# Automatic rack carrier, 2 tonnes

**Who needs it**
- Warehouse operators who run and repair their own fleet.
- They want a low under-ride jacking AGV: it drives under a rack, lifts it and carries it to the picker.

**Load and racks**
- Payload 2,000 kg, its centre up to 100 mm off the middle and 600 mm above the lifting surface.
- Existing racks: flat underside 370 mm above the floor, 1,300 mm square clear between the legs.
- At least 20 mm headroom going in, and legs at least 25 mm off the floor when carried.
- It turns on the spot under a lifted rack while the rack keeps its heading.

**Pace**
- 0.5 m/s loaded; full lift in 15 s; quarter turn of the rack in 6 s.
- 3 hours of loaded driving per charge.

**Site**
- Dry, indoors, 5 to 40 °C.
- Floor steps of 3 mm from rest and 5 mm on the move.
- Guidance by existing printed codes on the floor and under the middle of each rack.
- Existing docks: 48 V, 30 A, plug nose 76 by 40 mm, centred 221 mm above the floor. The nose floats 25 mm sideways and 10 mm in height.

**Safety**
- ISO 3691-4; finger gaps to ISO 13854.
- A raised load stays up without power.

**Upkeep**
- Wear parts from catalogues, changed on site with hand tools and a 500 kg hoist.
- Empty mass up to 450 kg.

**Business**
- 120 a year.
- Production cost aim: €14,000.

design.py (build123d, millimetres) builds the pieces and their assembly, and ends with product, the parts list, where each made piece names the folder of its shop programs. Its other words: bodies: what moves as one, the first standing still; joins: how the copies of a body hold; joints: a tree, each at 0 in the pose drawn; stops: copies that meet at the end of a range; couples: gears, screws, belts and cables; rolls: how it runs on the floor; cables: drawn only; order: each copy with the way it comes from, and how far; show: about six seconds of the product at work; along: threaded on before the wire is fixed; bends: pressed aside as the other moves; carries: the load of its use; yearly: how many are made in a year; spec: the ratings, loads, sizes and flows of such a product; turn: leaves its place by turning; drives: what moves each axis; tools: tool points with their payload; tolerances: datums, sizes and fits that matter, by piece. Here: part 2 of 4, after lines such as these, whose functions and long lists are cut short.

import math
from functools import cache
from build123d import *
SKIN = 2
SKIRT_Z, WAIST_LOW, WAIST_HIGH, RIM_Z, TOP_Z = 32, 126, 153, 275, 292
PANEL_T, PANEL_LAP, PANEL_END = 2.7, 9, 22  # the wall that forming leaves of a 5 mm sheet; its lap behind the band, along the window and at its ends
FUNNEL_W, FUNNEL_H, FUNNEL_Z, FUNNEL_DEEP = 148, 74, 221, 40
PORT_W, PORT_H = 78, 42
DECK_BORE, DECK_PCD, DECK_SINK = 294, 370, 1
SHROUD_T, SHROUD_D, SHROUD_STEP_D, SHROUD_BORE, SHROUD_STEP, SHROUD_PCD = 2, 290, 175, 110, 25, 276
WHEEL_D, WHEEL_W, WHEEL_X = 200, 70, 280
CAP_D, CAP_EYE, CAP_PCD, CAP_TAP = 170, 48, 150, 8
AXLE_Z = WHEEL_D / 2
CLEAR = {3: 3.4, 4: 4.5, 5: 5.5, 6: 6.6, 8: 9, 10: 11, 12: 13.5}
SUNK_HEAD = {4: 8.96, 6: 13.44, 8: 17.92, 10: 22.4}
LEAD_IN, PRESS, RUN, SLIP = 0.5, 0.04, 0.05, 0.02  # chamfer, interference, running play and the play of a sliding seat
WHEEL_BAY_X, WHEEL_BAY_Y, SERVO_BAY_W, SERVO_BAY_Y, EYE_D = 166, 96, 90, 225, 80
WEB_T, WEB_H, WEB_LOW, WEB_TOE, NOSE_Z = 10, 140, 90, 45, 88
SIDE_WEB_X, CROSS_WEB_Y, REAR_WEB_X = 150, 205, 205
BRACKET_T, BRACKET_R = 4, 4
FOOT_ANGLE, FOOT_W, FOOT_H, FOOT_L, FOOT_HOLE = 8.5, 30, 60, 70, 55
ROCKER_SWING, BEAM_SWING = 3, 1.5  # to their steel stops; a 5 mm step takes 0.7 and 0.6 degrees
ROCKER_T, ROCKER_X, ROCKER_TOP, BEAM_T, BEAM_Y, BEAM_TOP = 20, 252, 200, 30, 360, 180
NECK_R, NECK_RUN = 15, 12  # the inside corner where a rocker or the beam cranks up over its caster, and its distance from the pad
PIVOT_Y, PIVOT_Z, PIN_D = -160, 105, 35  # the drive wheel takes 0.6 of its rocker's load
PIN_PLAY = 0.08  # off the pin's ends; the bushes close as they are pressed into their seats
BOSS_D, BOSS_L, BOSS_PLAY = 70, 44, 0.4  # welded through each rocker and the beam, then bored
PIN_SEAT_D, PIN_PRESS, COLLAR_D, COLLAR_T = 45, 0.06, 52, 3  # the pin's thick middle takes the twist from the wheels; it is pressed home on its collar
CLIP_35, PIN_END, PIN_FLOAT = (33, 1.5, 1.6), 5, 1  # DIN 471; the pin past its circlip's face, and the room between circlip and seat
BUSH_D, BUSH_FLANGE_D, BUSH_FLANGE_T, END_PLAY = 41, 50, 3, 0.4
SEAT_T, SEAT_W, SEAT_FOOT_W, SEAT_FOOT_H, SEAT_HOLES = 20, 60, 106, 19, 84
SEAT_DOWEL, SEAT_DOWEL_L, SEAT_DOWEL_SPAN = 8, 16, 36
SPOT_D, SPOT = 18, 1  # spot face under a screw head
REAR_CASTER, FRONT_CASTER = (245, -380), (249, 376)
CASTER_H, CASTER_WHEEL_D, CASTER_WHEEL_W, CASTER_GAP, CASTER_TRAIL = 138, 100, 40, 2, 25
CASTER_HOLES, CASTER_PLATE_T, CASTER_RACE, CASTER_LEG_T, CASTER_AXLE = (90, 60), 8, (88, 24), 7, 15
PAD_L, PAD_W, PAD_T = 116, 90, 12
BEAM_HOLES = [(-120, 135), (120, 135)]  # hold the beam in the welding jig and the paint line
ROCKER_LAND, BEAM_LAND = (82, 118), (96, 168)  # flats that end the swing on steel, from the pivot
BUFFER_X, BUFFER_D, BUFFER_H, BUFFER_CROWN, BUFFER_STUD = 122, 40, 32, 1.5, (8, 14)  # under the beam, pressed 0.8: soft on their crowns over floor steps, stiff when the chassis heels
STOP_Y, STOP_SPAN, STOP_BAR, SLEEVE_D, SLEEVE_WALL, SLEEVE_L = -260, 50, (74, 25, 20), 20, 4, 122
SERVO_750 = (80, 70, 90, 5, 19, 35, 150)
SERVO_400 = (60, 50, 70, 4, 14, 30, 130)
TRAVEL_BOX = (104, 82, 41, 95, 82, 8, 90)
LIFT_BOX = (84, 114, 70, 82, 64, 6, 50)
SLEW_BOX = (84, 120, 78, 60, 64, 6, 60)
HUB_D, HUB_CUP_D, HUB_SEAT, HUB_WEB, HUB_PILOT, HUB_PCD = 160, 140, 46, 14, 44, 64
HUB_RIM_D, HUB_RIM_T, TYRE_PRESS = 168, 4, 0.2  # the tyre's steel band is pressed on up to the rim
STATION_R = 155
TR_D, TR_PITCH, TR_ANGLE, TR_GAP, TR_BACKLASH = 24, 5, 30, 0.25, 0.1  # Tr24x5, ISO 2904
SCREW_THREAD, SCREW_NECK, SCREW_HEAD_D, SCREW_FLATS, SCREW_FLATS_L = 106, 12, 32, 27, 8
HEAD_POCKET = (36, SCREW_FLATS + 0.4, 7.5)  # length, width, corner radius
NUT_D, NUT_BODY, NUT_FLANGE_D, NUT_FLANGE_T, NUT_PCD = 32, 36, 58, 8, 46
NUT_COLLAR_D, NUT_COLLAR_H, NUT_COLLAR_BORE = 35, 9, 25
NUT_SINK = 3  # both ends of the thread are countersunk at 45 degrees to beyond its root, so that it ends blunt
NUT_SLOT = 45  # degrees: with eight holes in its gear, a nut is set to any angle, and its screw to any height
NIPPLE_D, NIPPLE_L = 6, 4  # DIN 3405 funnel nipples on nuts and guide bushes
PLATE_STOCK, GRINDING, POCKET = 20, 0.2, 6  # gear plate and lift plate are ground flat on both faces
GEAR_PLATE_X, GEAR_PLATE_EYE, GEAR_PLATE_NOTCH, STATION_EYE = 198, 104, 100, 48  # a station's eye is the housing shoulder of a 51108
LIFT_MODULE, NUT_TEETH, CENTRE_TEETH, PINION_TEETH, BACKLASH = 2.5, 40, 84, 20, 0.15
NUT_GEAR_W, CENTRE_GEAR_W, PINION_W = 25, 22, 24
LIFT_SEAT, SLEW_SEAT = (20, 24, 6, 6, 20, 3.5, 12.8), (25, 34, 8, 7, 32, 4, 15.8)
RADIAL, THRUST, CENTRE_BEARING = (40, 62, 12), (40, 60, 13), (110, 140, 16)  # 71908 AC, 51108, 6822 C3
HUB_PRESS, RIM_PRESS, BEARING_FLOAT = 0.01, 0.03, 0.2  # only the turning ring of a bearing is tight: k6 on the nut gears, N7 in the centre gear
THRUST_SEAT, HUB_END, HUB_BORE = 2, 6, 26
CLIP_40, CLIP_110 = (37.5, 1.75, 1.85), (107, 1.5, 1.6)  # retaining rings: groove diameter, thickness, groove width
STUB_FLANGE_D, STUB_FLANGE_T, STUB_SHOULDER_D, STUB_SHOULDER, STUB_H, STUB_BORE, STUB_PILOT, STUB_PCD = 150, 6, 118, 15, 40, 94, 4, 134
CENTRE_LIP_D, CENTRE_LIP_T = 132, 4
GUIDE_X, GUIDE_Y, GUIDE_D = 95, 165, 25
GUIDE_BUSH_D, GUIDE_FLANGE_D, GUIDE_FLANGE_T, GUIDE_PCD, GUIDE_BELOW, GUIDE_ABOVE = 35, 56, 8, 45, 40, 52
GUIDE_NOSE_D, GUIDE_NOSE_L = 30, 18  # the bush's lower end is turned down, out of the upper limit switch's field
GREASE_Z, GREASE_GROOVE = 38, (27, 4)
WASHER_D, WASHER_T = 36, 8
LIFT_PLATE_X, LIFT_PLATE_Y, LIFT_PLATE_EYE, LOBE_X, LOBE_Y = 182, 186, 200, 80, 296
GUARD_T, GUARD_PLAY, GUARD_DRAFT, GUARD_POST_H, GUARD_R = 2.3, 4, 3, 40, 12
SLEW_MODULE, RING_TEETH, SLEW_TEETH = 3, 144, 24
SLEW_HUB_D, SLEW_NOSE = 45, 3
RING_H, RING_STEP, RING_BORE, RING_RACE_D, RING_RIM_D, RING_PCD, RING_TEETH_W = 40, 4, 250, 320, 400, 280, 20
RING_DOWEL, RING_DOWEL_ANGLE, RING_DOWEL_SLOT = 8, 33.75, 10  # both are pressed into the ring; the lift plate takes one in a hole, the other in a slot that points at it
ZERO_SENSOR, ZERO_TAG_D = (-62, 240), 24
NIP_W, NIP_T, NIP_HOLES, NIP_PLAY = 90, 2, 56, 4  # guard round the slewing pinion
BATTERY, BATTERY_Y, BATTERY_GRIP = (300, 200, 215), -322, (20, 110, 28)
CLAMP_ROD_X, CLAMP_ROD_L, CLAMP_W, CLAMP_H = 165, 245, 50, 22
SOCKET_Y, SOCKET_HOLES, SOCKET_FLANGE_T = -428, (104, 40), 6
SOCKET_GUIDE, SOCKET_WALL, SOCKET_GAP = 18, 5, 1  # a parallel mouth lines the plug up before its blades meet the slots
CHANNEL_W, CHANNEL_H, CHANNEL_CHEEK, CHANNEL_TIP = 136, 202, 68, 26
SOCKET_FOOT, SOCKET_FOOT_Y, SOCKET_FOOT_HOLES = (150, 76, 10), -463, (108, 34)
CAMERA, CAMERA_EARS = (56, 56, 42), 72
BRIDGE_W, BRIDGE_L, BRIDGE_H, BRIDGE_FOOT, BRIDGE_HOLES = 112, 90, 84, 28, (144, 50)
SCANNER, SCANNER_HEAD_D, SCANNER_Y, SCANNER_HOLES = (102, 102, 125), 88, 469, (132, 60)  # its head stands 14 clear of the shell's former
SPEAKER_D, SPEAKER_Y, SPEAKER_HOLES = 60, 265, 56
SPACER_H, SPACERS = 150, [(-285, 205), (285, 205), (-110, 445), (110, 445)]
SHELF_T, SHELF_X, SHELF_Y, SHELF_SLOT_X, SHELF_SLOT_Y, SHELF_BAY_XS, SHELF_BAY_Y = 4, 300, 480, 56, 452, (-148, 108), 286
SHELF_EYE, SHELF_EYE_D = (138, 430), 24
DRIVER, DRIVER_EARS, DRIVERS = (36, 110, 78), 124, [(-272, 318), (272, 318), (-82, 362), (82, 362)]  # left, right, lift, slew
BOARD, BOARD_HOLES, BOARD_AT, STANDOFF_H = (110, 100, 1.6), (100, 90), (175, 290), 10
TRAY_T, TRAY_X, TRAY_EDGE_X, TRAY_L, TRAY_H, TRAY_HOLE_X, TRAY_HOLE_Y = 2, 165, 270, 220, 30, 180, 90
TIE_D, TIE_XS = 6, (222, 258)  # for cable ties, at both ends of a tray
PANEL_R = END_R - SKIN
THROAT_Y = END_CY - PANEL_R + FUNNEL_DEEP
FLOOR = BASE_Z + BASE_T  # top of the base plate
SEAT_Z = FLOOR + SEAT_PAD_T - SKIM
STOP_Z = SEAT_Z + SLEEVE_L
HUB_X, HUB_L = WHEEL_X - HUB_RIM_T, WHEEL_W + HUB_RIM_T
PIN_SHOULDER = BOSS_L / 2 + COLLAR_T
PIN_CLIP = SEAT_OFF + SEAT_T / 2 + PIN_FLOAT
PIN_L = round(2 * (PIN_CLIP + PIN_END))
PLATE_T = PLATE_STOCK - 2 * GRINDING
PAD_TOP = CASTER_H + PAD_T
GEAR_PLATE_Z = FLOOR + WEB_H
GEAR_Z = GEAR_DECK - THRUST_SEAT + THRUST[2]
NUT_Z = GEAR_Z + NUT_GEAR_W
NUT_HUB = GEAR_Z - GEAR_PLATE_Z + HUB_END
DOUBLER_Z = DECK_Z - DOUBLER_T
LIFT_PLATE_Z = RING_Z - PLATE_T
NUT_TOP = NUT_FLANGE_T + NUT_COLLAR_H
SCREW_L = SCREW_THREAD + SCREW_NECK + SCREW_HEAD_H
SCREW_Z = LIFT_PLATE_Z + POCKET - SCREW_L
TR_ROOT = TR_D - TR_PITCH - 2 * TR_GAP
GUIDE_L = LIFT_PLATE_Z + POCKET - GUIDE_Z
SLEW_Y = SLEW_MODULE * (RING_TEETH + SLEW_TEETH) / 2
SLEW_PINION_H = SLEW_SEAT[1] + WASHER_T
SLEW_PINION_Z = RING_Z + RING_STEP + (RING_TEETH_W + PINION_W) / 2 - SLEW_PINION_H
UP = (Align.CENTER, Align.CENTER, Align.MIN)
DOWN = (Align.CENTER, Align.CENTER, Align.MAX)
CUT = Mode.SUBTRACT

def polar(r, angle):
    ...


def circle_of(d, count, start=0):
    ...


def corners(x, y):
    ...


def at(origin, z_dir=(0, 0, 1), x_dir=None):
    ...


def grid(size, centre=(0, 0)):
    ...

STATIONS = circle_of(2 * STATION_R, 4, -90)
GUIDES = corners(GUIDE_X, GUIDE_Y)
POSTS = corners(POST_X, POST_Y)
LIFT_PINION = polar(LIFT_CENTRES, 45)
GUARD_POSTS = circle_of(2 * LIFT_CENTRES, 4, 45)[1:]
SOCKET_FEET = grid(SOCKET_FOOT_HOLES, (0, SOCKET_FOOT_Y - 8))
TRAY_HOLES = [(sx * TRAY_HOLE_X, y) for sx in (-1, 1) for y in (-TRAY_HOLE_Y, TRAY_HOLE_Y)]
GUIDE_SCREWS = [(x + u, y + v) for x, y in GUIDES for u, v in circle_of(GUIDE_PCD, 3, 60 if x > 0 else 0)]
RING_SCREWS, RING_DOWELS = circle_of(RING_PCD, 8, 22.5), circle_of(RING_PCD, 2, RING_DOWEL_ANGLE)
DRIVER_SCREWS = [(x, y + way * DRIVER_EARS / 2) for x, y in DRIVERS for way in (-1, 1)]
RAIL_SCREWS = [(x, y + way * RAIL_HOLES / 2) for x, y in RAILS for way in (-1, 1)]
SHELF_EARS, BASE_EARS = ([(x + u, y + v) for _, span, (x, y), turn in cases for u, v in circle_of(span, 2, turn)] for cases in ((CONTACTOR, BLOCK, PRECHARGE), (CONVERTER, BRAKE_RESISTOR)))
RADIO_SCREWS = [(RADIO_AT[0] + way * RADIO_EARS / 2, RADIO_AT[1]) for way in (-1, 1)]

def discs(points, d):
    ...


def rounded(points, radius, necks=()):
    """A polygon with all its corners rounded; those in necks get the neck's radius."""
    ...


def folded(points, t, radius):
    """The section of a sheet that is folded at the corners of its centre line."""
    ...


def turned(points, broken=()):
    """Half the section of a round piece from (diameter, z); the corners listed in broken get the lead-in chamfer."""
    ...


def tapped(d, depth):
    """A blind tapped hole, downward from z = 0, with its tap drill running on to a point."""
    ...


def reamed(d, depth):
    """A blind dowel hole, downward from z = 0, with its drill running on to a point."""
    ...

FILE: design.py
def angle_bracket(width, high, foot, t):
    """An L with its heel on the origin: the foot runs along +y."""
    with BuildPart(mode=Mode.PRIVATE) as bracket:
        with BuildSketch(Plane.YZ):
            add(folded([(foot, t / 2), (t / 2, t / 2), (t / 2, high)], t, t))
        extrude(amount=width / 2, both=True)
    return bracket.part


FOOT_GAP = PANEL_R - math.sqrt(PANEL_R ** 2 - (FOOT_W / 2) ** 2)


def make_shell_foot():
    with BuildPart() as foot:
        add(angle_bracket(FOOT_W, FOOT_H, FOOT_L, BRACKET_T))
        with Locations((0, FOOT_HOLE - FOOT_GAP)):
            Hole(CLEAR[6] / 2)
    return foot.part


# ---------------------------------------------------------------- rockers and wheels
def landing(distance, z, swing):
    """The point of a rocker or the beam, outward from its pivot and up from the floor, that comes to the level z when that arm has swung up by swing."""
    point = Vector(distance, z - PIVOT_Z).rotate(Axis.Z, -swing)
    return (point.X, PIVOT_Z + point.Y)


def rocker_outline():
    """Deepest at the reducer; behind the pivot one flat lands on the seat pad, the other under the stop bar."""
    upper, lower = ([(PIVOT_Y - y, z) for y, z in (landing(u, level, way * ROCKER_SWING) for u in ROCKER_LAND)] for level, way in ((STOP_Z, 1), (SEAT_Z, -1)))
    flange, pad, belly = TRAVEL_BOX[0] / 2 + 8, REAR_CASTER[1] + PAD_W / 2, SEAT_Z + 3
    neck = (pad + NECK_RUN, PAD_TOP)
    return rounded([(flange, 44), (flange, AXLE_Z + flange), (-flange - 10, AXLE_Z + flange), *upper, (pad + 25, ROCKER_TOP), (pad - 10, ROCKER_TOP), (pad - PAD_W + 8, PAD_TOP + 20),
                    (pad - PAD_W + 8, PAD_TOP), neck, *lower[::-1], (PIVOT_Y - BOSS_D / 2, belly), (PIVOT_Y + BOSS_D / 2, belly), (-WHEEL_BAY_Y, belly + 4), (-flange - 10, 44)], 6, [neck])


def make_pivot_boss():
    """Fillet-welded on both sides of its plate; the lead-in is on the side of the pin's collar."""
    return round_piece([(PIN_SEAT_D, -BOSS_L / 2), (BOSS_D, -BOSS_L / 2), (BOSS_D, BOSS_L / 2), (PIN_SEAT_D, BOSS_L / 2)], (3,))


def make_rocker():
    """x along the vehicle from the axle, y up from the floor."""
    with BuildPart() as rocker:
        with BuildSketch():
            add(rocker_outline())
            add(discs([(0, AXLE_Z)], TRAVEL_BOX[6]), mode=CUT)
            add(discs(grid((TRAVEL_BOX[4],) * 2, (0, AXLE_Z)), CLEAR[8]), mode=CUT)
        extrude(amount=ROCKER_T / 2, both=True)
        chamfer([e for e in rocker.edges().filter_by(GeomType.CIRCLE) if e.radius > 10], LEAD_IN)
        with Locations((PIVOT_Y, PIVOT_Z)):
            Hole((BOSS_D + BOSS_PLAY) / 2)
    return rocker.part


def beam_outline():
    """Its flats bear on the buffers, and at the end of the swing on the side webs."""
    pad = FRONT_CASTER[0] - PAD_W / 2
    neck = pad - NECK_RUN
    half = [(45, SEAT_Z + 3), *[landing(u, NOSE_Z, -BEAM_SWING) for u in BEAM_LAND], (neck, PAD_TOP), (pad + PAD_W - 8, PAD_TOP), (pad + PAD_W - 8, PAD_TOP + 18), (pad, BEAM_TOP), (pad - 30, BEAM_TOP), (52, 152)]
    return rounded(half + [(-x, y) for x, y in half[::-1]], 6, [(-neck, PAD_TOP), (neck, PAD_TOP)])


def make_caster_beam():
    with BuildPart() as beam:
        with BuildSketch():
            add(beam_outline())
            add(discs(BEAM_HOLES, CLEAR[8]), mode=CUT)
            add(discs([(0, PIVOT_Z)], BOSS_D + BOSS_PLAY), mode=CUT)
        extrude(amount=BEAM_T / 2, both=True)
    return beam.part


def make_beam_buffer():
    """z = 0 on the beam's pad."""
    (d, length), r, rim = BUFFER_STUD, BUFFER_D / 2, BUFFER_H - BUFFER_CROWN
    with BuildPart() as buffer:
        with BuildSketch(Plane.XZ):
            with BuildLine():
                Polyline((0, BUFFER_H), (0, -length), (d / 2, -length), (d / 2, 0), (r, 0), (r, rim))
                TangentArc((0, BUFFER_H), (r, rim), tangent=(1, 0))
            make_face()
        revolve(axis=Axis.Z)
    return buffer.part


def make_stop_bar():
    with BuildPart() as bar:
        Box(*STOP_BAR, align=UP)
        with Locations((-STOP_SPAN / 2, 0), (STOP_SPAN / 2, 0)):
            Hole(CLEAR[10] / 2)
    return bar.part


def make_stop_sleeve():
    with BuildPart() as sleeve:
        Cylinder(SLEEVE_D / 2, SLEEVE_L, align=UP)
        Hole(SLEEVE_D / 2 - SLEEVE_WALL)
    return sleeve.part


def make_caster_pad():
    with BuildPart() as pad:
        with BuildSketch():
            RectangleRounded(PAD_L, PAD_W, 10)
            add(discs(grid(CASTER_HOLES), CLEAR[8]), mode=CUT)
        extrude(amount=PAD_T)
    return pad.part


def seat_outline(stock=0):
    sole, top = SEAT_Z - PIVOT_Z - stock, SEAT_Z - PIVOT_Z + SEAT_FOOT_H
    with BuildSketch(mode=Mode.PRIVATE) as seat:
        with BuildLine():
            Polyline((-SEAT_W / 2, 0), (-SEAT_W / 2, top), (-SEAT_FOOT_W / 2, top), (-SEAT_FOOT_W / 2, sole), (SEAT_FOOT_W / 2, sole), (SEAT_FOOT_W / 2, top), (SEAT_W / 2, top), (SEAT_W / 2, 0))
            ThreePointArc((SEAT_W / 2, 0), (0, SEAT_W / 2), (-SEAT_W / 2, 0))
        make_face()
        fillet([v for v in seat.vertices() if abs(v.Y - top) < 0.1], 3)
    return seat.sketch


def make_pivot_seat():
    """z along the pin, toward the rocker."""
    with BuildPart() as seat:
        extrude(seat_outline(), SEAT_T / 2, both=True)
        Hole(BUSH_D / 2)
        chamfer([e for e in seat.edges().filter_by(GeomType.CIRCLE).group_by(Axis.Z)[-1] if abs(e.radius - BUSH_D / 2) < 0.1], LEAD_IN)
        with Locations((-SEAT_HOLES / 2, 0), (SEAT_HOLES / 2, 0)):
            Cylinder(CLEAR[10] / 2, 2 * PIVOT_Z, rotation=(90, 0, 0), mode=CUT)
            with Locations((0, SEAT_Z + SEAT_FOOT_H - PIVOT_Z)):
                Cylinder(SPOT_D / 2, 2 * SPOT, rotation=(90, 0, 0), mode=CUT)
        with Locations(*[at((u * SEAT_DOWEL_SPAN / 2, SEAT_Z - PIVOT_Z, 0), (0, -1, 0)) for u in (-1, 1)]):
            add(reamed(SEAT_DOWEL + SLIP, SEAT_DOWEL_L / 2 + 1), mode=CUT)
    return seat.part


def round_piece(points, broken=()):
    with BuildPart(mode=Mode.PRIVATE) as piece:
        with BuildSketch(Plane.XZ):
            add(turned(points, broken))
        revolve(axis=Axis.Z)
    return piece.part


def make_pivot_pin():
    """Pressed into its boss up to the collar; both ends run in the bushes, whose flanges meet its shoulders, with a circlip outside each seat."""
    run, tight, (groove, _, wide) = PIN_D - PIN_PLAY, PIN_SEAT_D + PIN_PRESS, CLIP_35
    end = [(run, PIN_SHOULDER), (run, PIN_CLIP), (groove, PIN_CLIP), (groove, PIN_CLIP + wide), (run, PIN_CLIP + wide), (run, PIN_L / 2), (0, PIN_L / 2)]
    return round_piece([(d, -z) for d, z in end[::-1]] + [(tight, -PIN_SHOULDER), (tight, BOSS_L / 2), (COLLAR_D, BOSS_L / 2), (COLLAR_D, PIN_SHOULDER)] + end, (1, 7, 16))


def make_pivot_bush():
    return round_piece([(PIN_D, -SEAT_T), (BUSH_D + PRESS, -SEAT_T), (BUSH_D + PRESS, 0), (BUSH_FLANGE_D, 0), (BUSH_FLANGE_D, BUSH_FLANGE_T), (PIN_D, BUSH_FLANGE_T)], (1, 5))


def make_wheel_hub():
    """z along the axle from the hub's inner face; the cup goes over the reducer's nose."""
    face, d = HUB_SEAT + HUB_WEB, HUB_D + TYRE_PRESS
    with BuildPart() as hub:
        add(round_piece([(HUB_CUP_D, 0), (HUB_RIM_D, 0), (HUB_RIM_D, HUB_RIM_T), (d, HUB_RIM_T), (d, HUB_L), (HUB_CUP_D, HUB_L), (HUB_CUP_D - 2 * (HUB_L - face), face), (HUB_PILOT, face),
                         (HUB_PILOT, HUB_SEAT), (HUB_CUP_D, HUB_SEAT)], (0, 1, 4, 8)))
        with PolarLocations(HUB_PCD / 2, 6, 30):
            Hole(CLEAR[8] / 2, HUB_L)
        with Locations((0, 0, HUB_L)), PolarLocations(CAP_PCD / 2, 3):
            add(tapped(4, CAP_TAP), mode=CUT)
    return hub.part


def make_hub_cap():
    with BuildPart() as cap:
        with BuildSketch():
            Circle(CAP_D / 2)
            Circle(CAP_EYE / 2, mode=CUT)
            add(discs(circle_of(CAP_PCD, 3), CLEAR[4]), mode=CUT)
        extrude(amount=SKIN)
    return cap.part


def make_tyre():
    with BuildPart() as tyre:
        Cylinder(WHEEL_D / 2, WHEEL_W, align=UP)
        fillet(tyre.edges().filter_by(GeomType.CIRCLE), 5)
        Hole(HUB_D / 2)
    return tyre.part


def make_caster_plate():
    """z = 0 on the floor, under the swivel."""
    with BuildPart() as plate:
        with BuildSketch(Plane.XY.offset(CASTER_H)):
            RectangleRounded(PAD_L - 4, PAD_W - 6, 10)
            add(discs(grid(CASTER_HOLES), 8), mode=CUT)
        extrude(amount=-CASTER_PLATE_T)
        with Locations((0, 0, CASTER_H - CASTER_PLATE_T)):
            Cylinder(25, 10, align=DOWN)
    return plate.part


def make_caster_fork():
    (d, high), race, axle, inside = CASTER_RACE, CASTER_H - CASTER_PLATE_T - 0.5, CASTER_WHEEL_D / 2, CASTER_WHEEL_W + CASTER_GAP / 2 + 1
    with BuildPart() as fork:
        with BuildSketch(Plane.YZ):
            add(rounded([(26, race - 14), (-34, race - 14), (-CASTER_TRAIL - 18, axle - 17), (-CASTER_TRAIL + 15, axle - 17)], 5))
            add(discs([(-CASTER_TRAIL, axle)], CASTER_AXLE), mode=CUT)
        extrude(amount=inside + CASTER_LEG_T, both=True)
        Box(2 * inside, 2 * CASTER_WHEEL_D, race - high, align=UP, mode=CUT)
        with Locations((0, 0, race)):
            Cylinder(d / 2, high, align=DOWN)
            Cylinder(25.05, 9.5, align=DOWN, mode=CUT)
    return fork.part


def make_caster_wheels():
    """The twin wheels with their axle, along z."""
    wide = 2 * CASTER_WHEEL_W + CASTER_GAP
    with BuildPart() as wheels:
        with Locations(*[(0, 0, way * (wide - CASTER_WHEEL_W) / 2) for way in (-1, 1)]):
            Cylinder(CASTER_WHEEL_D / 2, CASTER_WHEEL_W)
        fillet(wheels.edges().filter_by(GeomType.CIRCLE), 4)
        Cylinder(CASTER_AXLE, wide + 1.6)
        Cylinder(CASTER_AXLE / 2 - RUN, wide + 2 * CASTER_LEG_T + 6)
    return wheels.part


# ---------------------------------------------------------------- servos and reducers
def servo_sockets(servo):
    """Power with brake, then encoder: the mouths of the keyed sockets, which face the flange."""
    return [(-9, servo[0] / 2 + 8, 60 - servo[6]), (9, servo[0] / 2 + 8, 24 - servo[6])]


def servo_case(servo):
    """z = 0 on the flange, the shaft along +z; brake and encoder lie at the back."""
    side, pilot, circle, screw, shaft, _, length = servo
    with BuildPart(mode=Mode.PRIVATE) as case:
        with BuildSketch():
            RectangleRounded(side, side, 5)
            add(discs(circle_of(circle, 4, 45), CLEAR[screw]), mode=CUT)
        extrude(amount=-8)
        with BuildSketch(Plane.XY.offset(-8)):
            Rectangle(side, side)
            with PolarLocations(circle / 2 + 10, 4, 45, rotate=False):
                RectangleRounded(26, 26, 5, mode=CUT)
        extrude(amount=38 - length)
        with BuildSketch(Plane.XY.offset(30 - length)):
            RectangleRounded(side - 20, side - 20, 10)
        extrude(amount=-30)
        Cylinder(pilot / 2 - 0.02, 3, align=UP)
        with Locations(*[(x, y - 6, z) for x, y, z in servo_sockets(servo)]):
            Box(16, 28, 20, align=DOWN)
        add(round_piece([(0, -80), (shaft + 0.1, -80), (shaft + 0.1, -70.2), (side / 2 + 1, -70.2), (side / 2 + 1, -14.8), (shaft + 0.1, -14.8), (shaft + 0.1, 3), (0, 3)]), mode=CUT)
    return case.part


def servo_rotor(servo):
    side, _, _, _, shaft, out, _ = servo
    with BuildPart(mode=Mode.PRIVATE) as rotor:
        add(round_piece([(0, -79), (shaft, -79), (shaft, -70), (side / 2, -70), (side / 2, -15), (shaft, -15), (shaft, out), (0, out)], (6,)))
        with Locations((shaft / 2, 0, out - 2)):
            Box(4, 5, out - 10, align=DOWN)  # its key
    return rotor.part


def make_large_servo():
    return servo_case(SERVO_750)


def make_large_rotor():
    return servo_rotor(SERVO_750)


def make_small_servo():
    return servo_case(SERVO_400)


def make_small_rotor():
    return servo_rotor(SERVO_400)


STEM_D, INPUT_D = 30, 32
SHAFT_SHORT, SHAFT_TAP = 0.5, 19  # a shaft ends short of its seat, so that the end washer clamps the pinion


def motor_face(box):
    """Where the servo's flange sits on a reducer: z points into the reducer."""
    return at((box[3], 0, -box[2]), (-1, 0, 0), (0, 1, 0))


def reducer_case(box, servo, nose):
    """z = 0 on the mounting face, the output along +z, the motor on +x."""
    side, depth, drop, reach, square, screw, pilot = box
    with BuildPart(mode=Mode.PRIVATE) as case:
        with BuildSketch():
            RectangleRounded(side, side, 6)
        extrude(amount=-depth)
        with BuildSketch(Plane(motor_face(box))):
            RectangleRounded(servo[0], servo[0], 5)
        extrude(amount=reach - side / 2 + 6)
        Cylinder(pilot / 2 - 0.02, nose, align=UP)
        with Locations(*corners(square / 2, square / 2)):
            Cylinder(screw / 2, 2.5 * screw, align=DOWN, mode=CUT)
        add(round_piece([(0, -drop - 10.2), (STEM_D + 0.1, -drop - 10.2), (STEM_D + 0.1, -20.2), (STEM_D + 6.1, -20.2), (STEM_D + 6.1, -9.8), (STEM_D + 0.1, -9.8), (STEM_D + 0.1, nose), (0, nose)]), mode=CUT)
        with Locations(motor_face(box)):
            Cylinder(servo[1] / 2, 4, align=UP, mode=CUT)
            add(round_piece([(0, 0), (INPUT_D + 0.1, 0), (INPUT_D + 0.1, 7.8), (INPUT_D + 6.1, 7.8), (INPUT_D + 6.1, 14.2), (INPUT_D + 0.1, 14.2), (INPUT_D + 0.1, reach - STEM_D / 2 + 5), (0, reach - STEM_D / 2 + 5)]), mode=CUT)
            with PolarLocations(servo[2] / 2, 4, 45):
                Cylinder(servo[3] / 2, 3 * servo[3], align=UP, mode=CUT)
    return case.part


def reducer_input(box, servo):
    """The keyed hub and input pinion, placed like the servo."""
    tip = box[3] - STEM_D / 2 - 1
    with BuildPart(mode=Mode.PRIVATE) as hub:
        add(round_piece([(servo[4], 6), (INPUT_D, 6), (INPUT_D, 8), (INPUT_D + 6, 8), (INPUT_D + 6, 14), (INPUT_D, 14), (INPUT_D, tip), (0, tip), (0, servo[5] + 1), (servo[4], servo[5] + 1)]))
        with Locations((servo[4] / 2, 0, 0)):
            Box(4.4, 5, servo[5], align=UP, mode=CUT)
    return hub.part


def stem(box):
    return [(0, -box[2] - 10), (STEM_D, -box[2] - 10), (STEM_D, -20), (STEM_D + 6, -20), (STEM_D + 6, -10), (STEM_D, -10)]


def key_section(seat, shoulder=0):
    """A key seen from its top, on the floor of its slot."""
    bore, length, wide, _, key_l, deep, _ = seat
    with BuildSketch(Plane.YZ.offset(bore / 2 - deep), mode=Mode.PRIVATE) as section:
        with Locations((0, shoulder + length / 2 - SHAFT_SHORT)):
            SlotOverall(key_l, wide, rotation=90)
    return section.sketch


def pinion_shaft(box, seat, shoulder):
    """An output shaft with a keyed seat above its shoulder and a tapped end."""
    d, end = seat[0] - SLIP, shoulder + seat[1] - SHAFT_SHORT
    with BuildPart(mode=Mode.PRIVATE) as shaft:
        add(round_piece(stem(box) + [(STEM_D, shoulder), (d, shoulder), (d, end), (0, end)], (8,)))
        extrude(key_section(seat, shoulder), seat[3], mode=CUT)
        with Locations((0, 0, end)):
            Cylinder(4, SHAFT_TAP, align=DOWN, mode=CUT)
    return shaft.part


FLANGE_Z = HUB_X + HUB_SEAT - ROCKER_X


def make_travel_reducer():
    return reducer_case(TRAVEL_BOX, SERVO_750, FLANGE_Z - 21)


def make_travel_input():
    return reducer_input(TRAVEL_BOX, SERVO_750)


def make_travel_output():
    with BuildPart() as flange:
        top = FLANGE_Z + HUB_WEB + 8
        add(round_piece(stem(TRAVEL_BOX) + [(STEM_D, FLANGE_Z - 20), (84, FLANGE_Z - 20), (84, FLANGE_Z), (HUB_PILOT - 0.04, FLANGE_Z), (HUB_PILOT - 0.04, top), (0, top)], (10,)))
        with Locations((0, 0, FLANGE_Z)), PolarLocations(HUB_PCD / 2, 6, 30):
            Cylinder(4, 16, align=DOWN, mode=CUT)
    return flange.part


def make_lift_reducer():
    return reducer_case(LIFT_BOX, SERVO_750, 6)


def make_lift_input():
    return reducer_input(LIFT_BOX, SERVO_750)


def make_lift_output():
    return pinion_shaft(LIFT_BOX, LIFT_SEAT, GEAR_Z + 1 - GEAR_PLATE_Z)


def make_slew_reducer():
    return reducer_case(SLEW_BOX, SERVO_400, SLEW_NOSE)


def make_slew_input():
    return reducer_input(SLEW_BOX, SERVO_400)


def make_slew_output():
    return pinion_shaft(SLEW_BOX, SLEW_SEAT, SLEW_PINION_Z - LIFT_PLATE_Z)


def parallel_key(seat):
    with BuildPart(mode=Mode.PRIVATE) as key:
        extrude(key_section(seat), seat[3])
    return key.part


def make_key():
    return parallel_key(LIFT_SEAT)


def make_slew_key():
    return parallel_key(SLEW_SEAT)


# ---------------------------------------------------------------- lift
def gear_outline(module, teeth, first=0.0):
    """Involute spur teeth of 20 degrees; the middle of a tooth lies first pitches past +x."""
    pitch_r, step = module * teeth / 2, 360 / teeth
    base, root, tip = pitch_r * math.cos(math.radians(20)), pitch_r - 1.25 * module, pitch_r + module
    involute = lambda r: math.tan(math.acos(base / r)) - math.acos(base / r)
    half = lambda r: math.degrees((math.pi * module / 2 - BACKLASH) / (2 * pitch_r) + involute(pitch_r) - involute(max(r, base)))
    start = max(base, root)
    flank = [start + (tip - start) * u for u in (0, 0.15, 0.4, 0.7, 1)]
    edges = []
    for k in range(teeth):
        middle = (k + first) * step
        for way in (-1, 1):
            edges.append(Edge.make_spline([Vector(polar(r, middle + way * half(r))) for r in flank]))
            if start > root:
                edges.append(Edge.make_line(polar(root, middle + way * half(root)), polar(start, middle + way * half(start))))
        edges.append(Edge.make_three_point_arc(polar(tip, middle - half(tip)), polar(tip, middle), polar(tip, middle + half(tip))))
        edges.append(Edge.make_three_point_arc(polar(root, middle + half(root)), polar(root, middle + step / 2), polar(root, middle + step - half(root))))
    return Face(Wire(edges))


def thread_groove(mouth, floor):
    """One right-handed turn of the trapezoidal groove between two radii, starting on +x at z = 0."""
    middle = (TR_D - TR_PITCH / 2) / 2
    half = lambda r: (TR_PITCH / 2 + TR_BACKLASH) / 2 + (r - middle) * math.copysign(math.tan(math.radians(TR_ANGLE / 2)), mouth - floor)
    with BuildPart(mode=Mode.PRIVATE) as turn:
        with BuildLine() as path:
            Helix(TR_PITCH, TR_PITCH, middle)
        with BuildSketch(Plane.XZ):
            Polygon((floor, -half(floor)), (mouth, -half(mouth)), (mouth, half(mouth)), (floor, half(floor)), align=None)
        sweep(path=path.line, is_frenet=True)
    return turn.part


SCREW_TAP = 16


def make_lift_screw():
    """The flats of its head keep it from turning. At the lower hard stop the head lands on its own nut, so that no bearing is pulled."""
    neck, head = SCREW_THREAD, SCREW_THREAD + SCREW_NECK
    with BuildPart() as screw:
        add(round_piece([(0, 0), (TR_ROOT - 0.5, 0), (TR_D, 3), (TR_D, neck - 3), (TR_ROOT - 0.5, neck), (TR_ROOT - 0.5, head), (SCREW_HEAD_D - RUN, head), (SCREW_HEAD_D - RUN, SCREW_L), (0, SCREW_L)], (7,)))
        with Locations(*[(0, way * (SCREW_FLATS + SCREW_HEAD_D) / 2, SCREW_L) for way in (-1, 1)]):
            Box(SCREW_HEAD_D, SCREW_HEAD_D, SCREW_FLATS_L, align=DOWN, mode=CUT)
        groove = thread_groove(TR_D / 2 + 0.3, TR_ROOT / 2)
        for k in range(-1, SCREW_THREAD // TR_PITCH + 2):
            add(Pos(0, 0, k * TR_PITCH) * groove, mode=CUT, clean=False)
        add(Pos(0, 0, SCREW_L) * tapped(8, SCREW_TAP), mode=CUT, clean=False)
    return screw.part


def nipple_seat(d, z, angle=0):
    """On a round wall, pointing outward."""
    return at((*polar(d / 2, angle), z), (*polar(1, angle), 0), (*polar(1, angle + 90), 0))


NUT_NIPPLE, BUSH_NIPPLE = nipple_seat(NUT_COLLAR_D, NUT_FLANGE_T + NUT_COLLAR_H / 2, 45), nipple_seat(GUIDE_BUSH_D, GREASE_Z)


def make_grease_nipple():
    with BuildPart() as nipple:
        with BuildSketch():
            RegularPolygon(7 / 2, 6, major_radius=False)
        extrude(amount=3)
        Cylinder(NIPPLE_D / 2, NIPPLE_L, align=DOWN)
        with Locations((0, 0, 3)):
            Cone(1, 2.5, 1.5, align=DOWN, mode=CUT)
    return nipple.part


def make_lift_nut():
    """z = 0 under the flange; the collar is a grease cup round the screw."""
    bore = TR_D - TR_PITCH
    mouth = bore + 2 * NUT_SINK
    slot = Edge.make_circle(NUT_PCD / 2, start_angle=-NUT_SLOT / 2, end_angle=NUT_SLOT / 2)
    with BuildPart() as nut:
        add(round_piece([(mouth, -NUT_BODY), (NUT_D - RUN, -NUT_BODY), (NUT_D - RUN, 0), (NUT_FLANGE_D, 0), (NUT_FLANGE_D, NUT_FLANGE_T), (NUT_COLLAR_D, NUT_FLANGE_T), (NUT_COLLAR_D, NUT_TOP),
                         (NUT_COLLAR_BORE, NUT_TOP), (NUT_COLLAR_BORE, NUT_FLANGE_T), (bore, NUT_FLANGE_T - NUT_SINK), (bore, NUT_SINK - NUT_BODY)], (1, 4, 6)))
        with BuildSketch():
            with PolarLocations(0, 4):
                SlotArc(slot, CLEAR[5])
        extrude(amount=NUT_FLANGE_T, mode=CUT)
        with Locations(NUT_NIPPLE):
            Cylinder(NIPPLE_D / 2, 2 * NIPPLE_L, align=DOWN, mode=CUT)
        groove, phase = thread_groove(bore / 2 - 0.3, TR_D / 2 + TR_GAP), (SCREW_Z - NUT_Z + TR_PITCH / 2) % TR_PITCH
        for k in range(-NUT_BODY // TR_PITCH - 1, NUT_FLANGE_T // TR_PITCH + 1):
            add(Pos(0, 0, phase + k * TR_PITCH) * groove, mode=CUT, clean=False)
    return nut.part


NUT_TAP = 13

def make_nut_gear():
    """z = 0 on the thrust bearing; the hub runs down through both bearings."""
    d, (groove, _, wide), clip = RADIAL[0] + HUB_PRESS, CLIP_40, HUB_END - NUT_HUB
    seat = NUT_GEAR_W - NUT_BODY - 1
    with BuildPart() as gear:
        extrude(gear_outline(LIFT_MODULE, NUT_TEETH, 0.5), NUT_GEAR_W, dir=(0, 0, 1))
        add(round_piece([(0, -NUT_HUB), (d, -NUT_HUB), (d, clip - wide), (groove, clip - wide), (groove, clip), (d, clip), (d, 0), (0, 0)], (1,)))
        add(round_piece([(0, -NUT_HUB), (HUB_BORE, -NUT_HUB), (HUB_BORE, seat), (NUT_D, seat), (NUT_D, NUT_GEAR_W - LEAD_IN), (NUT_D + 2 * LEAD_IN, NUT_GEAR_W), (0, NUT_GEAR_W)]), mode=CUT)
        with Locations((0, 0, NUT_GEAR_W)), PolarLocations(NUT_PCD / 2, 360 // NUT_SLOT):
            add(tapped(5, NUT_TAP), mode=CUT)
    return gear.part


def make_centre_gear():
    seat, d = CENTRE_GEAR_W - CENTRE_LIP_T, CENTRE_BEARING[1] - RIM_PRESS
    with BuildPart() as gear:
        extrude(gear_outline(LIFT_MODULE, CENTRE_TEETH), CENTRE_GEAR_W, dir=(0, 0, 1))
        add(round_piece([(0, 0), (d + 2 * LEAD_IN, 0), (d, LEAD_IN), (d, seat), (CENTRE_LIP_D, seat), (CENTRE_LIP_D, CENTRE_GEAR_W), (0, CENTRE_GEAR_W)]), mode=CUT)
    return gear.part


def pinion(module, teeth, seat, high, first=0.0):
    """The teeth lie at the top; one that is higher than its teeth has a hub below them and the end washer sunk in."""
    bore, length, wide, *_, keyway = seat
    with BuildPart(mode=Mode.PRIVATE) as gear:
        extrude(Pos(0, 0, high - PINION_W) * gear_outline(module, teeth, first), PINION_W, dir=(0, 0, 1))
        if high > PINION_W:
            Cylinder(SLEW_HUB_D / 2, high - PINION_W, align=UP)
            with Locations((0, 0, length)):
                Cylinder((WASHER_D + 1) / 2, WASHER_T, align=UP, mode=CUT)
        add(bored(bore, high), mode=CUT)
        Box(keyway, wide, length, align=(Align.MIN, Align.CENTER, Align.MIN), mode=CUT)
    return gear.part


def make_lift_pinion():
    return pinion(LIFT_MODULE, PINION_TEETH, LIFT_SEAT, PINION_W)


def make_slew_pinion():
    return pinion(SLEW_MODULE, SLEW_TEETH, SLEW_SEAT, SLEW_PINION_H, 0.5)


def make_centre_stub():
    """z = 0 on the gear plate."""
    d, (groove, _, wide), clip, pilot = CENTRE_BEARING[0] - SLIP, CLIP_110, STUB_SHOULDER + CENTRE_BEARING[2], GEAR_PLATE_EYE - RUN
    with BuildPart() as stub:
        add(round_piece([(STUB_BORE, -STUB_PILOT), (pilot, -STUB_PILOT), (pilot, 0), (STUB_FLANGE_D, 0), (STUB_FLANGE_D, STUB_FLANGE_T), (STUB_SHOULDER_D, STUB_FLANGE_T), (STUB_SHOULDER_D, STUB_SHOULDER),
                         (d, STUB_SHOULDER), (d, clip), (groove, clip), (groove, clip + wide), (d, clip + wide), (d, STUB_H), (STUB_BORE, STUB_H)], (1, 12)))
        with PolarLocations(STUB_PCD / 2, 4):
            Hole(CLEAR[5] / 2)
    return stub.part


def gear_plate_outline():
    """It bears on all four webs; the notch lets the slewing reducer down."""
    x, y, clip, notch = GEAR_PLATE_X, CROSS_WEB_Y + WEB_T, SIDE_WEB_X + WEB_T + 5, GEAR_PLATE_NOTCH / 2
    half = [(clip, -y), (x, -110), (x, 110), (clip, y), (notch + WEB_T, y), (notch, CROSS_WEB_Y)]
    return rounded(half + [(-u, v) for u, v in half[::-1]], 10)


# Seats as (places, diameter, depth), from above and from below; through holes as (places, diameter)
GEAR_PLATE_BELOW = [([(0, 0)], GEAR_PLATE_EYE, PLATE_T), (STATIONS, RADIAL[1] + SLIP, RADIAL[2] + BEARING_FLOAT), (GUIDES, GUIDE_BUSH_D, PLATE_T), ([LIFT_PINION], LIFT_BOX[6], PLATE_T)]
GEAR_PLATE_ABOVE = [(STATIONS, THRUST[1] + 0.5, THRUST_SEAT)]
GEAR_PLATE_HOLES = [(POSTS, CLEAR[12]), (grid((LIFT_BOX[4],) * 2, LIFT_PINION), CLEAR[6])]
GEAR_PLATE_TAPS = circle_of(STUB_PCD, 4) + GUIDE_SCREWS + TRAY_HOLES + GUARD_POSTS


def bored(d, depth):
    """A seat from z = 0 upward, with its lead-in."""
    return round_piece([(0, 0), (d + 2 * LEAD_IN, 0), (d, LEAD_IN), (d, depth), (0, depth)])


def make_gear_plate():
    with BuildPart() as plate:
        with BuildSketch():
            add(gear_plate_outline())
            for points, d in GEAR_PLATE_HOLES + [(STATIONS, STATION_EYE), (GEAR_PLATE_TAPS, 5)]:
                add(discs(points, d), mode=CUT)
        extrude(amount=PLATE_T)
        for points, d, depth in GEAR_PLATE_BELOW:
            with Locations(*points):
                add(bored(d, depth), mode=CUT)
        for points, d, depth in GEAR_PLATE_ABOVE:
            with Locations(*[(x, y, PLATE_T) for x, y in points]):
                Cylinder(d / 2, depth, align=DOWN, mode=CUT)
    return plate.part


def lift_plate_outline():
    x, y, clip = LIFT_PLATE_X, LIFT_PLATE_Y, GUIDE_X + 18
    half = [(clip, -y), (x, -70), (x, 70), (clip, y), (LOBE_X, y + 12), (LOBE_X, LOBE_Y)]
    return rounded(half + [(-u, v) for u, v in half[::-1]], 14)


LIFT_PLATE_BELOW = [(GUIDES, GUIDE_D, POCKET), ([(0, SLEW_Y)], SLEW_BOX[6], PLATE_T)]
NIP_TAP = 10
NIP_SCREWS = [at((sx * NIP_HOLES / 2, LOBE_Y, PLATE_T / 2), (0, 1, 0), (1, 0, 0)) for sx in (-1, 1)]
GUARD_CORE, GUARD_GAP = 150, TRAY_T + 1  # radius between the lobes; its rim above the gear plate
GUARD_EYES = [([(0, 0)], CENTRE_BEARING[0] + 6), (STATIONS, NUT_FLANGE_D + 6), ([LIFT_PINION], WASHER_D + 6)]
LIFT_PLATE_SUNK = [(STATIONS + GUIDES, 8), (grid((SLEW_BOX[4],) * 2, (0, SLEW_Y)), 6)]


def dowel_slot():
    with BuildSketch(mode=Mode.PRIVATE) as slot:
        with Locations(RING_DOWELS[1]):
            SlotOverall(RING_DOWEL_SLOT, RING_DOWEL + SLIP, rotation=RING_DOWEL_ANGLE)
    return slot.sketch


def make_lift_plate():
    length, wide, corner = HEAD_POCKET
    with BuildPart() as pocket:
        with BuildSketch():
            RectangleRounded(length, wide, corner)
        extrude(amount=POCKET)
        with BuildSketch():
            RectangleRounded(length + 2 * LEAD_IN, wide + 2 * LEAD_IN, corner + LEAD_IN)
        extrude(amount=LEAD_IN, taper=45)
    with BuildPart() as plate:
        with BuildSketch():
            add(lift_plate_outline())
            for points, d in [([(0, 0)], LIFT_PLATE_EYE), (RING_SCREWS, 8), (RING_DOWELS[:1], RING_DOWEL + SLIP), ([ZERO_SENSOR], CLEAR[12])]:
                add(discs(points, d), mode=CUT)
            add(dowel_slot(), mode=CUT)
        extrude(amount=PLATE_T)
        for points, d, depth in LIFT_PLATE_BELOW:
            with Locations(*points):
                add(bored(d, depth), mode=CUT)
        with Locations(*STATIONS):
            add(pocket.part, mode=CUT)
        for points, d in LIFT_PLATE_SUNK:
            with Locations(*[(x, y, PLATE_T) for x, y in points]):
                CounterSinkHole(CLEAR[d] / 2, SUNK_HEAD[d] / 2, counter_sink_angle=90)
        with Locations(*NIP_SCREWS):
            add(tapped(5, NIP_TAP), mode=CUT)
    return plate.part


def guard_outline(out):
    """Round the tips of all lift gears, with a lobe for the pinion, grown by out."""
    tip = lambda teeth: LIFT_MODULE * (teeth + 2) + 2 * (GUARD_PLAY + out)
    with BuildSketch(mode=Mode.PRIVATE) as outline:
        add(discs(STATIONS, tip(NUT_TEETH)))
        add(discs([LIFT_PINION], tip(PINION_TEETH)))
        Circle(GUARD_CORE + out)
        fillet([v for v in outline.vertices() if abs(math.hypot(v.X, v.Y) - GUARD_CORE - out) < 0.01 and abs(v.Y) > 1], GUARD_R - out)
    return outline.sketch


def guard_body(wall, below=0):
    """The room under the gear guard (wall = 0) or its outside; z = 0 on the gear plate."""
    high = GUARD_POST_H + wall - GUARD_GAP + below
    with BuildPart(mode=Mode.PRIVATE) as body:
        with BuildSketch(Plane.XY.offset(GUARD_GAP - below)):
            add(guard_outline(wall + high * math.tan(math.radians(GUARD_DRAFT))))
        extrude(amount=high, taper=GUARD_DRAFT)
        fillet(body.edges().group_by(Axis.Z)[-1], 1.5 + wall)
    return body.part


def make_gear_guard():
    """Keeps fingers and falling dirt out of the lift gears; it is cut open where the slewing reducer passes close by."""
    with BuildPart() as guard:
        add(guard_body(GUARD_T))
        add(guard_body(0, 1), mode=CUT)
        with BuildSketch():
            for points, d in GUARD_EYES + [(GUARD_POSTS, CLEAR[5])]:
                add(discs(points, d))
        extrude(amount=2 * GUARD_POST_H, mode=CUT)
        split(bisect_by=Plane((0, SLEW_Y - SLEW_BOX[0] / 2 - 1, 0), z_dir=(0, -1, 0)))
    return guard.part


def make_pinion_guard():
    """z = 0 under the lift plate, y = 0 on its end face; the wings end close to the ring's teeth."""
    x, top = (NIP_W - NIP_T) / 2, DOUBLER_Z - 3 - LIFT_PLATE_Z
    reach = lambda d: math.sqrt((d / 2 + NIP_PLAY) ** 2 - x ** 2) - LOBE_Y
    teeth = reach(SLEW_MODULE * (RING_TEETH + 2))
    with BuildPart() as guard:
        with BuildSketch():
            add(folded([(-x, teeth), (-x, NIP_T / 2), (x, NIP_T / 2), (x, teeth)], NIP_T, NIP_T))
        extrude(amount=top, dir=(0, 0, 1))
        with BuildSketch(Plane.YZ):
            Rectangle(-teeth, PLATE_T + 1, align=(Align.MAX, Align.MIN))
        extrude(amount=NIP_W, both=True, mode=CUT)
        with BuildSketch(Plane.XZ):
            with Locations((-NIP_W / 2, 0), (NIP_W / 2, 0)):
                Rectangle(6 * NIP_T, 2 * (PLATE_T + 1))
            add(discs([(-NIP_HOLES / 2, PLATE_T / 2), (NIP_HOLES / 2, PLATE_T / 2)], CLEAR[5]))
        extrude(amount=-NIP_T, mode=CUT)
    return guard.part


ROD_TAP = 20


def make_guide_rod():
    with BuildPart() as rod:
        Cylinder((GUIDE_D - RUN) / 2, GUIDE_L, align=UP)
        chamfer(rod.edges().filter_by(GeomType.CIRCLE), LEAD_IN)
        with Locations(Pos(0, 0, GUIDE_L), Rot(180, 0, 0)):
            add(tapped(8, ROD_TAP), mode=CUT)
    return rod.part


def make_guide_bush():
    """z = 0 under the flange. Its lower end is the upper hard stop of the lift; a nipple feeds the groove in its bore."""
    d, nose, (groove, wide) = GUIDE_BUSH_D - RUN, GUIDE_NOSE_L - GUIDE_BELOW, GREASE_GROOVE
    with BuildPart() as bush:
        add(round_piece([(GUIDE_D, -GUIDE_BELOW), (GUIDE_NOSE_D, -GUIDE_BELOW), (GUIDE_NOSE_D, nose), (d, nose), (d, 0), (GUIDE_FLANGE_D, 0), (GUIDE_FLANGE_D, GUIDE_FLANGE_T),
                         (GUIDE_BUSH_D, GUIDE_FLANGE_T), (GUIDE_BUSH_D, GUIDE_ABOVE), (GUIDE_D, GUIDE_ABOVE)], (1, 3, 8, 9)))
        with Locations((0, 0, GREASE_Z)):
            Cylinder(groove / 2, wide, mode=CUT)
        with Locations(BUSH_NIPPLE):
            Cylinder(NIPPLE_D / 2, 2 * NIPPLE_L, align=DOWN, mode=CUT)
        with PolarLocations(GUIDE_PCD / 2, 3, 60):
            Hole(CLEAR[5] / 2)
    return bush.part


def make_end_washer():
    sink = (SUNK_HEAD[8] - CLEAR[8]) / 2
    return round_piece([(CLEAR[8], 0), (WASHER_D, 0), (WASHER_D, WASHER_T), (SUNK_HEAD[8], WASHER_T), (CLEAR[8], WASHER_T - sink)], (2,))


def bearing_ring(size, outer):
    d, big, wide = size
    land, relief, play = d + 0.3 * (big - d), big - 0.3 * (big - d), 0.1 * outer
    race = [(land + play, 0.7 * wide), (land + play - 0.1 * (big - d), 0.5 * wide), (land + play, 0.3 * wide)]
    if outer:
        return round_piece([(land + play, 0.5), (relief, 0.5), (relief, 0), (big, 0), (big, wide), (relief, wide), (relief, wide - 0.5), (land + play, wide - 0.5)] + race)
    return round_piece([(land, 0), (d, 0), (d, wide), (land, wide)] + race)


def make_radial_inner():
    return bearing_ring(RADIAL, False)


def make_radial_outer():
    return bearing_ring(RADIAL, True)


def make_centre_inner():
    return bearing_ring(CENTRE_BEARING, False)


def make_centre_outer():
    return bearing_ring(CENTRE_BEARING, True)


def make_thrust_seat():
    d, big, high = THRUST
    return round_piece([(d + 2, 0), (big, 0), (big, 4), (big - 3, 4), (big - 3, high - 4), (d + 2, high - 4)])


def make_thrust_washer():
    d, big, high = THRUST
    return round_piece([(d, high - 4), (big, high - 4), (big, high), (d, high)])


def circlip(shaft, clip):
    groove, t, _ = clip
    with BuildPart(mode=Mode.PRIVATE) as ring:
        with BuildSketch():
            with Locations((-0.02 * shaft, 0)):
                Circle(0.56 * shaft)
            Circle(groove / 2, mode=CUT)
            Rectangle(shaft, 0.08 * shaft, align=(Align.MIN, Align.CENTER), mode=CUT)
        extrude(amount=t)
    return ring.part


def make_pin_circlip():
    return circlip(PIN_D, CLIP_35)


def make_hub_circlip():
    return circlip(RADIAL[0], CLIP_40)


def make_stub_circlip():
    return circlip(CENTRE_BEARING[0], CLIP_110)


# ---------------------------------------------------------------- slewing ring
RING_BORE_DEEP, RING_TAP = 9, 22


def make_slewing_inner():
    top = RING_H - RING_STEP
    with BuildPart() as ring:
        add(round_piece([(RING_BORE, 0), (RING_RACE_D - 2, 0), (RING_RACE_D - 2, 14), (RING_RACE_D + 10, 20), (RING_RACE_D - 2, 26), (RING_RACE_D - 2, top), (RING_BORE, top)]))
        with Locations(*[(x, y, top) for x, y in RING_SCREWS]):
            CounterBoreHole(CLEAR[8] / 2, 7.5, RING_BORE_DEEP)
        with Locations(*RING_DOWELS):
            Cylinder(RING_DOWEL / 2, 14, align=UP, mode=CUT)
        with Locations((0, 0, top)), PolarLocations(SHROUD_PCD / 2, 4, 45):
            Cylinder(2, 10, align=DOWN, mode=CUT)
    return ring.part


def make_slewing_outer():
    with BuildPart() as ring:
        extrude(Pos(0, 0, RING_STEP) * gear_outline(SLEW_MODULE, RING_TEETH), RING_TEETH_W, dir=(0, 0, 1))
        with Locations((0, 0, RING_STEP + RING_TEETH_W)):
            Cylinder(RING_RIM_D / 2, RING_H - RING_STEP - RING_TEETH_W, align=UP)
        add(round_piece([(0, 0), (RING_RACE_D, 0), (RING_RACE_D, 14.9), (RING_RACE_D + 10.2, 20), (RING_RACE_D, 25.1), (RING_RACE_D, RING_H), (0, RING_H)]), mode=CUT)
        with Locations((0, 0, RING_H)), PolarLocations(DECK_PCD / 2, 8):
            Cylinder(5, RING_TAP, align=DOWN, mode=CUT)
    return ring.part


SWITCH_L = 74
LIMIT_FACE_Y = GUIDE_Y + WASHER_D / 2 + 2
ZERO_FACE_Z = DOUBLER_Z - 2


def make_proximity_switch():
    """M12x1 barrel; z = 0 on the sensing face."""
    return round_piece([(0, -SWITCH_L), (9, -SWITCH_L), (9, 8 - SWITCH_L), (12, 8 - SWITCH_L), (12, 0), (0, 0)])


def make_zero_switch():
    return make_proximity_switch()


def nut(d, flats, high):
    with BuildPart(mode=Mode.PRIVATE) as hexagon:
        with BuildSketch():
            RegularPolygon(flats / 2, 6, major_radius=False)
            Circle(d / 2, mode=CUT)
        extrude(amount=high)
    return hexagon.part


def make_switch_nut():
    return nut(12, 18, 6)


# ---------------------------------------------------------------- brackets and electrics
def make_camera_bridge():
    x, t = (BRIDGE_W - BRACKET_T) / 2, BRACKET_T
    with BuildPart() as bridge:
        with BuildSketch(Plane.XZ):
            add(folded([(-x - BRIDGE_FOOT, t / 2), (-x, t / 2), (-x, BRIDGE_H - t / 2), (x, BRIDGE_H - t / 2), (x, t / 2), (x + BRIDGE_FOOT, t / 2)], t, BRACKET_R))
        extrude(amount=BRIDGE_L / 2, both=True)
        with Locations(*grid(BRIDGE_HOLES)):
            Hole(CLEAR[5] / 2)
        with PolarLocations(CAMERA_EARS / 2, 4):
            Hole(4 / 2)
    return bridge.part


def eared_box(size, ears, hole, ear_w=20):
    """A case that stands on z = 0, with a screw ear at each end of x."""
    with BuildPart(mode=Mode.PRIVATE) as case:
        with BuildSketch():
            RectangleRounded(size[0], size[1], 4)
        extrude(amount=size[2])
        with BuildSketch():
            RectangleRounded(ears + 12, ear_w, 3)
            add(discs([(-ears / 2, 0), (ears / 2, 0)], hole), mode=CUT)
        extrude(amount=3)
    return case.part


def make_camera():
    with BuildPart() as camera:
        add(eared_box(CAMERA, CAMERA_EARS, CLEAR[4]))
        with Locations((0, 0, CAMERA[2])):
            Cylinder(24, 2, align=UP)  # ring light
            Cylinder(10, 8, align=UP)
    return camera.part


def make_scanner():
    hood = (WAIST_LOW + WAIST_HIGH) / 2 - FLOOR - 15
    with BuildPart() as scanner:
        with BuildSketch():
            RectangleRounded(SCANNER[0], SCANNER[1], 25)
        extrude(amount=hood)
        with BuildSketch():
            RectangleRounded(SCANNER_HOLES[0] + 18, SCANNER_HOLES[1] + 18, 6)
            add(discs(grid(SCANNER_HOLES), CLEAR[6]), mode=CUT)
        extrude(amount=5)
        add(round_piece([(0, hood), (SCANNER_HEAD_D - 20, hood), (SCANNER_HEAD_D, SCANNER[2] - 10), (SCANNER_HEAD_D, SCANNER[2]), (0, SCANNER[2])]))
    return scanner.part


def make_speaker():
    with BuildPart() as speaker:
        with BuildSketch():
            RectangleRounded(SPEAKER_HOLES + 12, SPEAKER_HOLES + 12, 6)
            add(discs(grid((SPEAKER_HOLES,) * 2), CLEAR[4]), mode=CUT)
        extrude(amount=3)
        add(round_piece([(0, 3), (SPEAKER_D, 3), (36, 18), (36, 30), (0, 30)]))
        Cone(25, 9, 12, align=UP, mode=CUT)
    return speaker.part


BATTERY_PLUGS = [(-110, 62), (-60, 62), (0, -70)]  # power out, signals, charge in


def make_battery():
    with BuildPart() as battery:
        with BuildSketch():
            RectangleRounded(BATTERY[0], BATTERY[1], 8)
        extrude(amount=BATTERY[2])
        with Locations(*[(x, y, BATTERY[2]) for x, y in BATTERY_PLUGS]):
            Box(36, 26, 22, align=UP)
        with Locations(*[(sx * (BATTERY[0] - BATTERY_GRIP[0]) / 2, 0, BATTERY[2] - BATTERY_GRIP[2]) for sx in (-1, 1)]):
            Box(*BATTERY_GRIP, mode=CUT)  # a recessed handle in each end
    return battery.part


def make_battery_clamp():
    y = (CLAMP_W - BRACKET_T) / 2
    with BuildPart() as clamp:
        with BuildSketch(Plane.YZ):
            add(folded([(-y, CLAMP_H), (-y, BRACKET_T / 2), (y, BRACKET_T / 2), (y, CLAMP_H)], BRACKET_T, BRACKET_R))
        extrude(amount=CLAMP_ROD_X + 15, both=True)
        with Locations((-CLAMP_ROD_X, 0), (CLAMP_ROD_X, 0)):
            Hole(CLEAR[8] / 2)
    return clamp.part


def make_socket_foot():
    with BuildPart() as foot:
        with BuildSketch():
            with Locations((0, SOCKET_FOOT_Y)):
                RectangleRounded(*SOCKET_FOOT[:2], 4)
            add(discs(SOCKET_FEET, CLEAR[8]), mode=CUT)
        extrude(amount=SOCKET_FOOT[2])
    return foot.part


SOCKET_UP = FUNNEL_Z - FLOOR - SOCKET_FOOT[2]


def make_socket_bracket():
    """A channel, welded upright on its foot, that takes the docking thrust; its cheeks point to the rear, along its own +y."""
    x = (CHANNEL_W - BRACKET_T) / 2
    with BuildPart() as bracket:
        with BuildSketch():
            add(folded([(-x, CHANNEL_CHEEK), (-x, BRACKET_T / 2), (x, BRACKET_T / 2), (x, CHANNEL_CHEEK)], BRACKET_T, BRACKET_R))
        extrude(amount=CHANNEL_H, dir=(0, 0, 1))
        with BuildSketch(Plane.YZ):
            Polygon((CHANNEL_CHEEK, 0), (CHANNEL_CHEEK, CHANNEL_H), (CHANNEL_TIP, CHANNEL_H), align=None)
        extrude(amount=CHANNEL_W, both=True, mode=CUT)
        with BuildSketch(Plane.XZ):
            add(discs(grid(SOCKET_HOLES, (0, SOCKET_UP)), 4))
        extrude(amount=-BRACKET_T, mode=CUT)
    return bracket.part


SOCKET_L = SOCKET_Y - BRACKET_T - THROAT_Y - PANEL_T - SOCKET_GAP
MOUTH = (PORT_W + 2, PORT_H + 2)


def make_charging_socket():
    """z from its flange toward the funnel: two power slots and a pilot slot lie at the bottom of its mouth."""
    with BuildPart() as socket:
        with BuildSketch():
            RectangleRounded(SOCKET_HOLES[0] + 14, SOCKET_HOLES[1] + 16, 5)
            add(discs(grid(SOCKET_HOLES), CLEAR[4]), mode=CUT)
        extrude(amount=SOCKET_FLANGE_T)
        with BuildSketch():
            RectangleRounded(MOUTH[0] + 2 * SOCKET_WALL, MOUTH[1] + 2 * SOCKET_WALL, 4 + SOCKET_WALL)
        extrude(amount=SOCKET_L)
        with BuildSketch(Plane.XY.offset(SOCKET_L)):
            RectangleRounded(*MOUTH, 4)
        extrude(amount=-SOCKET_GUIDE, mode=CUT)
        with BuildSketch(Plane.XY.offset(SOCKET_L - SOCKET_GUIDE)):
            with Locations((-25, -4), (25, -4)):
                Rectangle(10, 14)
            with Locations((0, -5)):
                Rectangle(28, 6)
        extrude(amount=-25, mode=CUT)
    return socket.part


def shelf_outline():
    """The slot lets the slewing servo down; the wider bay is over the safety relay."""
    left, right = ([(sx * x, y) for x, y in [(SHELF_SLOT_X, SHELF_SLOT_Y), (SHELF_SLOT_X, SHELF_BAY_Y), (abs(bay), SHELF_BAY_Y), (abs(bay), 220), (255, 220), (255, 190), (SHELF_X, 190), (SHELF_X, 400),
                                             (170, 462), (SHELF_SLOT_X, SHELF_Y)]] for sx, bay in zip((-1, 1), SHELF_BAY_XS))
    return rounded(right + left[::-1], 6)


SHELF_TAPS = DRIVER_SCREWS + RAIL_SCREWS[:2] + RADIO_SCREWS + SHELF_EARS
STANDOFF_D = 4.2


def make_electrics_plate():
    with BuildPart() as shelf:
        with BuildSketch():
            add(shelf_outline())
            for points, d in [(SPACERS, CLEAR[6]), (SHELF_TAPS, 4), (grid(BOARD_HOLES, BOARD_AT), STANDOFF_D), ([SHELF_EYE], SHELF_EYE_D)]:
                add(discs(points, d), mode=CUT)
        extrude(amount=SHELF_T)
    return shelf.part


def make_cable_tray():
    with BuildPart() as tray:
        with BuildSketch(Plane.XZ):
            add(folded([(TRAY_X, TRAY_T / 2), (TRAY_EDGE_X, TRAY_T / 2), (TRAY_EDGE_X, TRAY_H)], TRAY_T, TRAY_T))
        extrude(amount=TRAY_L / 2, both=True)
        with BuildSketch():
            with Locations((STATION_R, 0)):
                Circle(THRUST[1] / 2 + 8)
            add(discs(TRAY_HOLES[2:], CLEAR[5]))
            add(discs([(x, way * TRAY_HOLE_Y) for x in TIE_XS for way in (-1, 1)], TIE_D))
        extrude(amount=TRAY_T, mode=CUT)
    return tray.part


def spacer(d, flats, high):
    with BuildPart(mode=Mode.PRIVATE) as post:
        with BuildSketch():
            RegularPolygon(flats / 2, 6, major_radius=False)
        extrude(amount=high)
        Cylinder(d / 2, 10, align=DOWN)
        with Locations((0, 0, high)):
            Cylinder(d / 2, 14, align=DOWN, mode=CUT)
    return post.part


def make_spacer():
    return spacer(6, 10, SPACER_H)


def make_guard_post():
    return spacer(5, 8, GUARD_POST_H)


def make_servo_driver():
    with BuildPart() as driver:
        add(eared_box((DRIVER[1], DRIVER[0], DRIVER[2]), DRIVER_EARS, CLEAR[4]))
        with Locations((0, DRIVER[0] / 2, 8)), GridLocations(8, 1, 12, 1):
            Box(4, 12, DRIVER[2], align=UP, mode=CUT)  # cooling fins
        with Locations((-DRIVER[1] / 2, 0, 52), (DRIVER[1] / 2, 0, 52)):
            Box(4, 26, 44)  # plugs: motor, brake and encoder at one end, supply and bus at the other
    return driver.part


RAIL_H, RAIL_W, RAIL_T = 7.5, 35, 1  # IEC 60715 top-hat rail
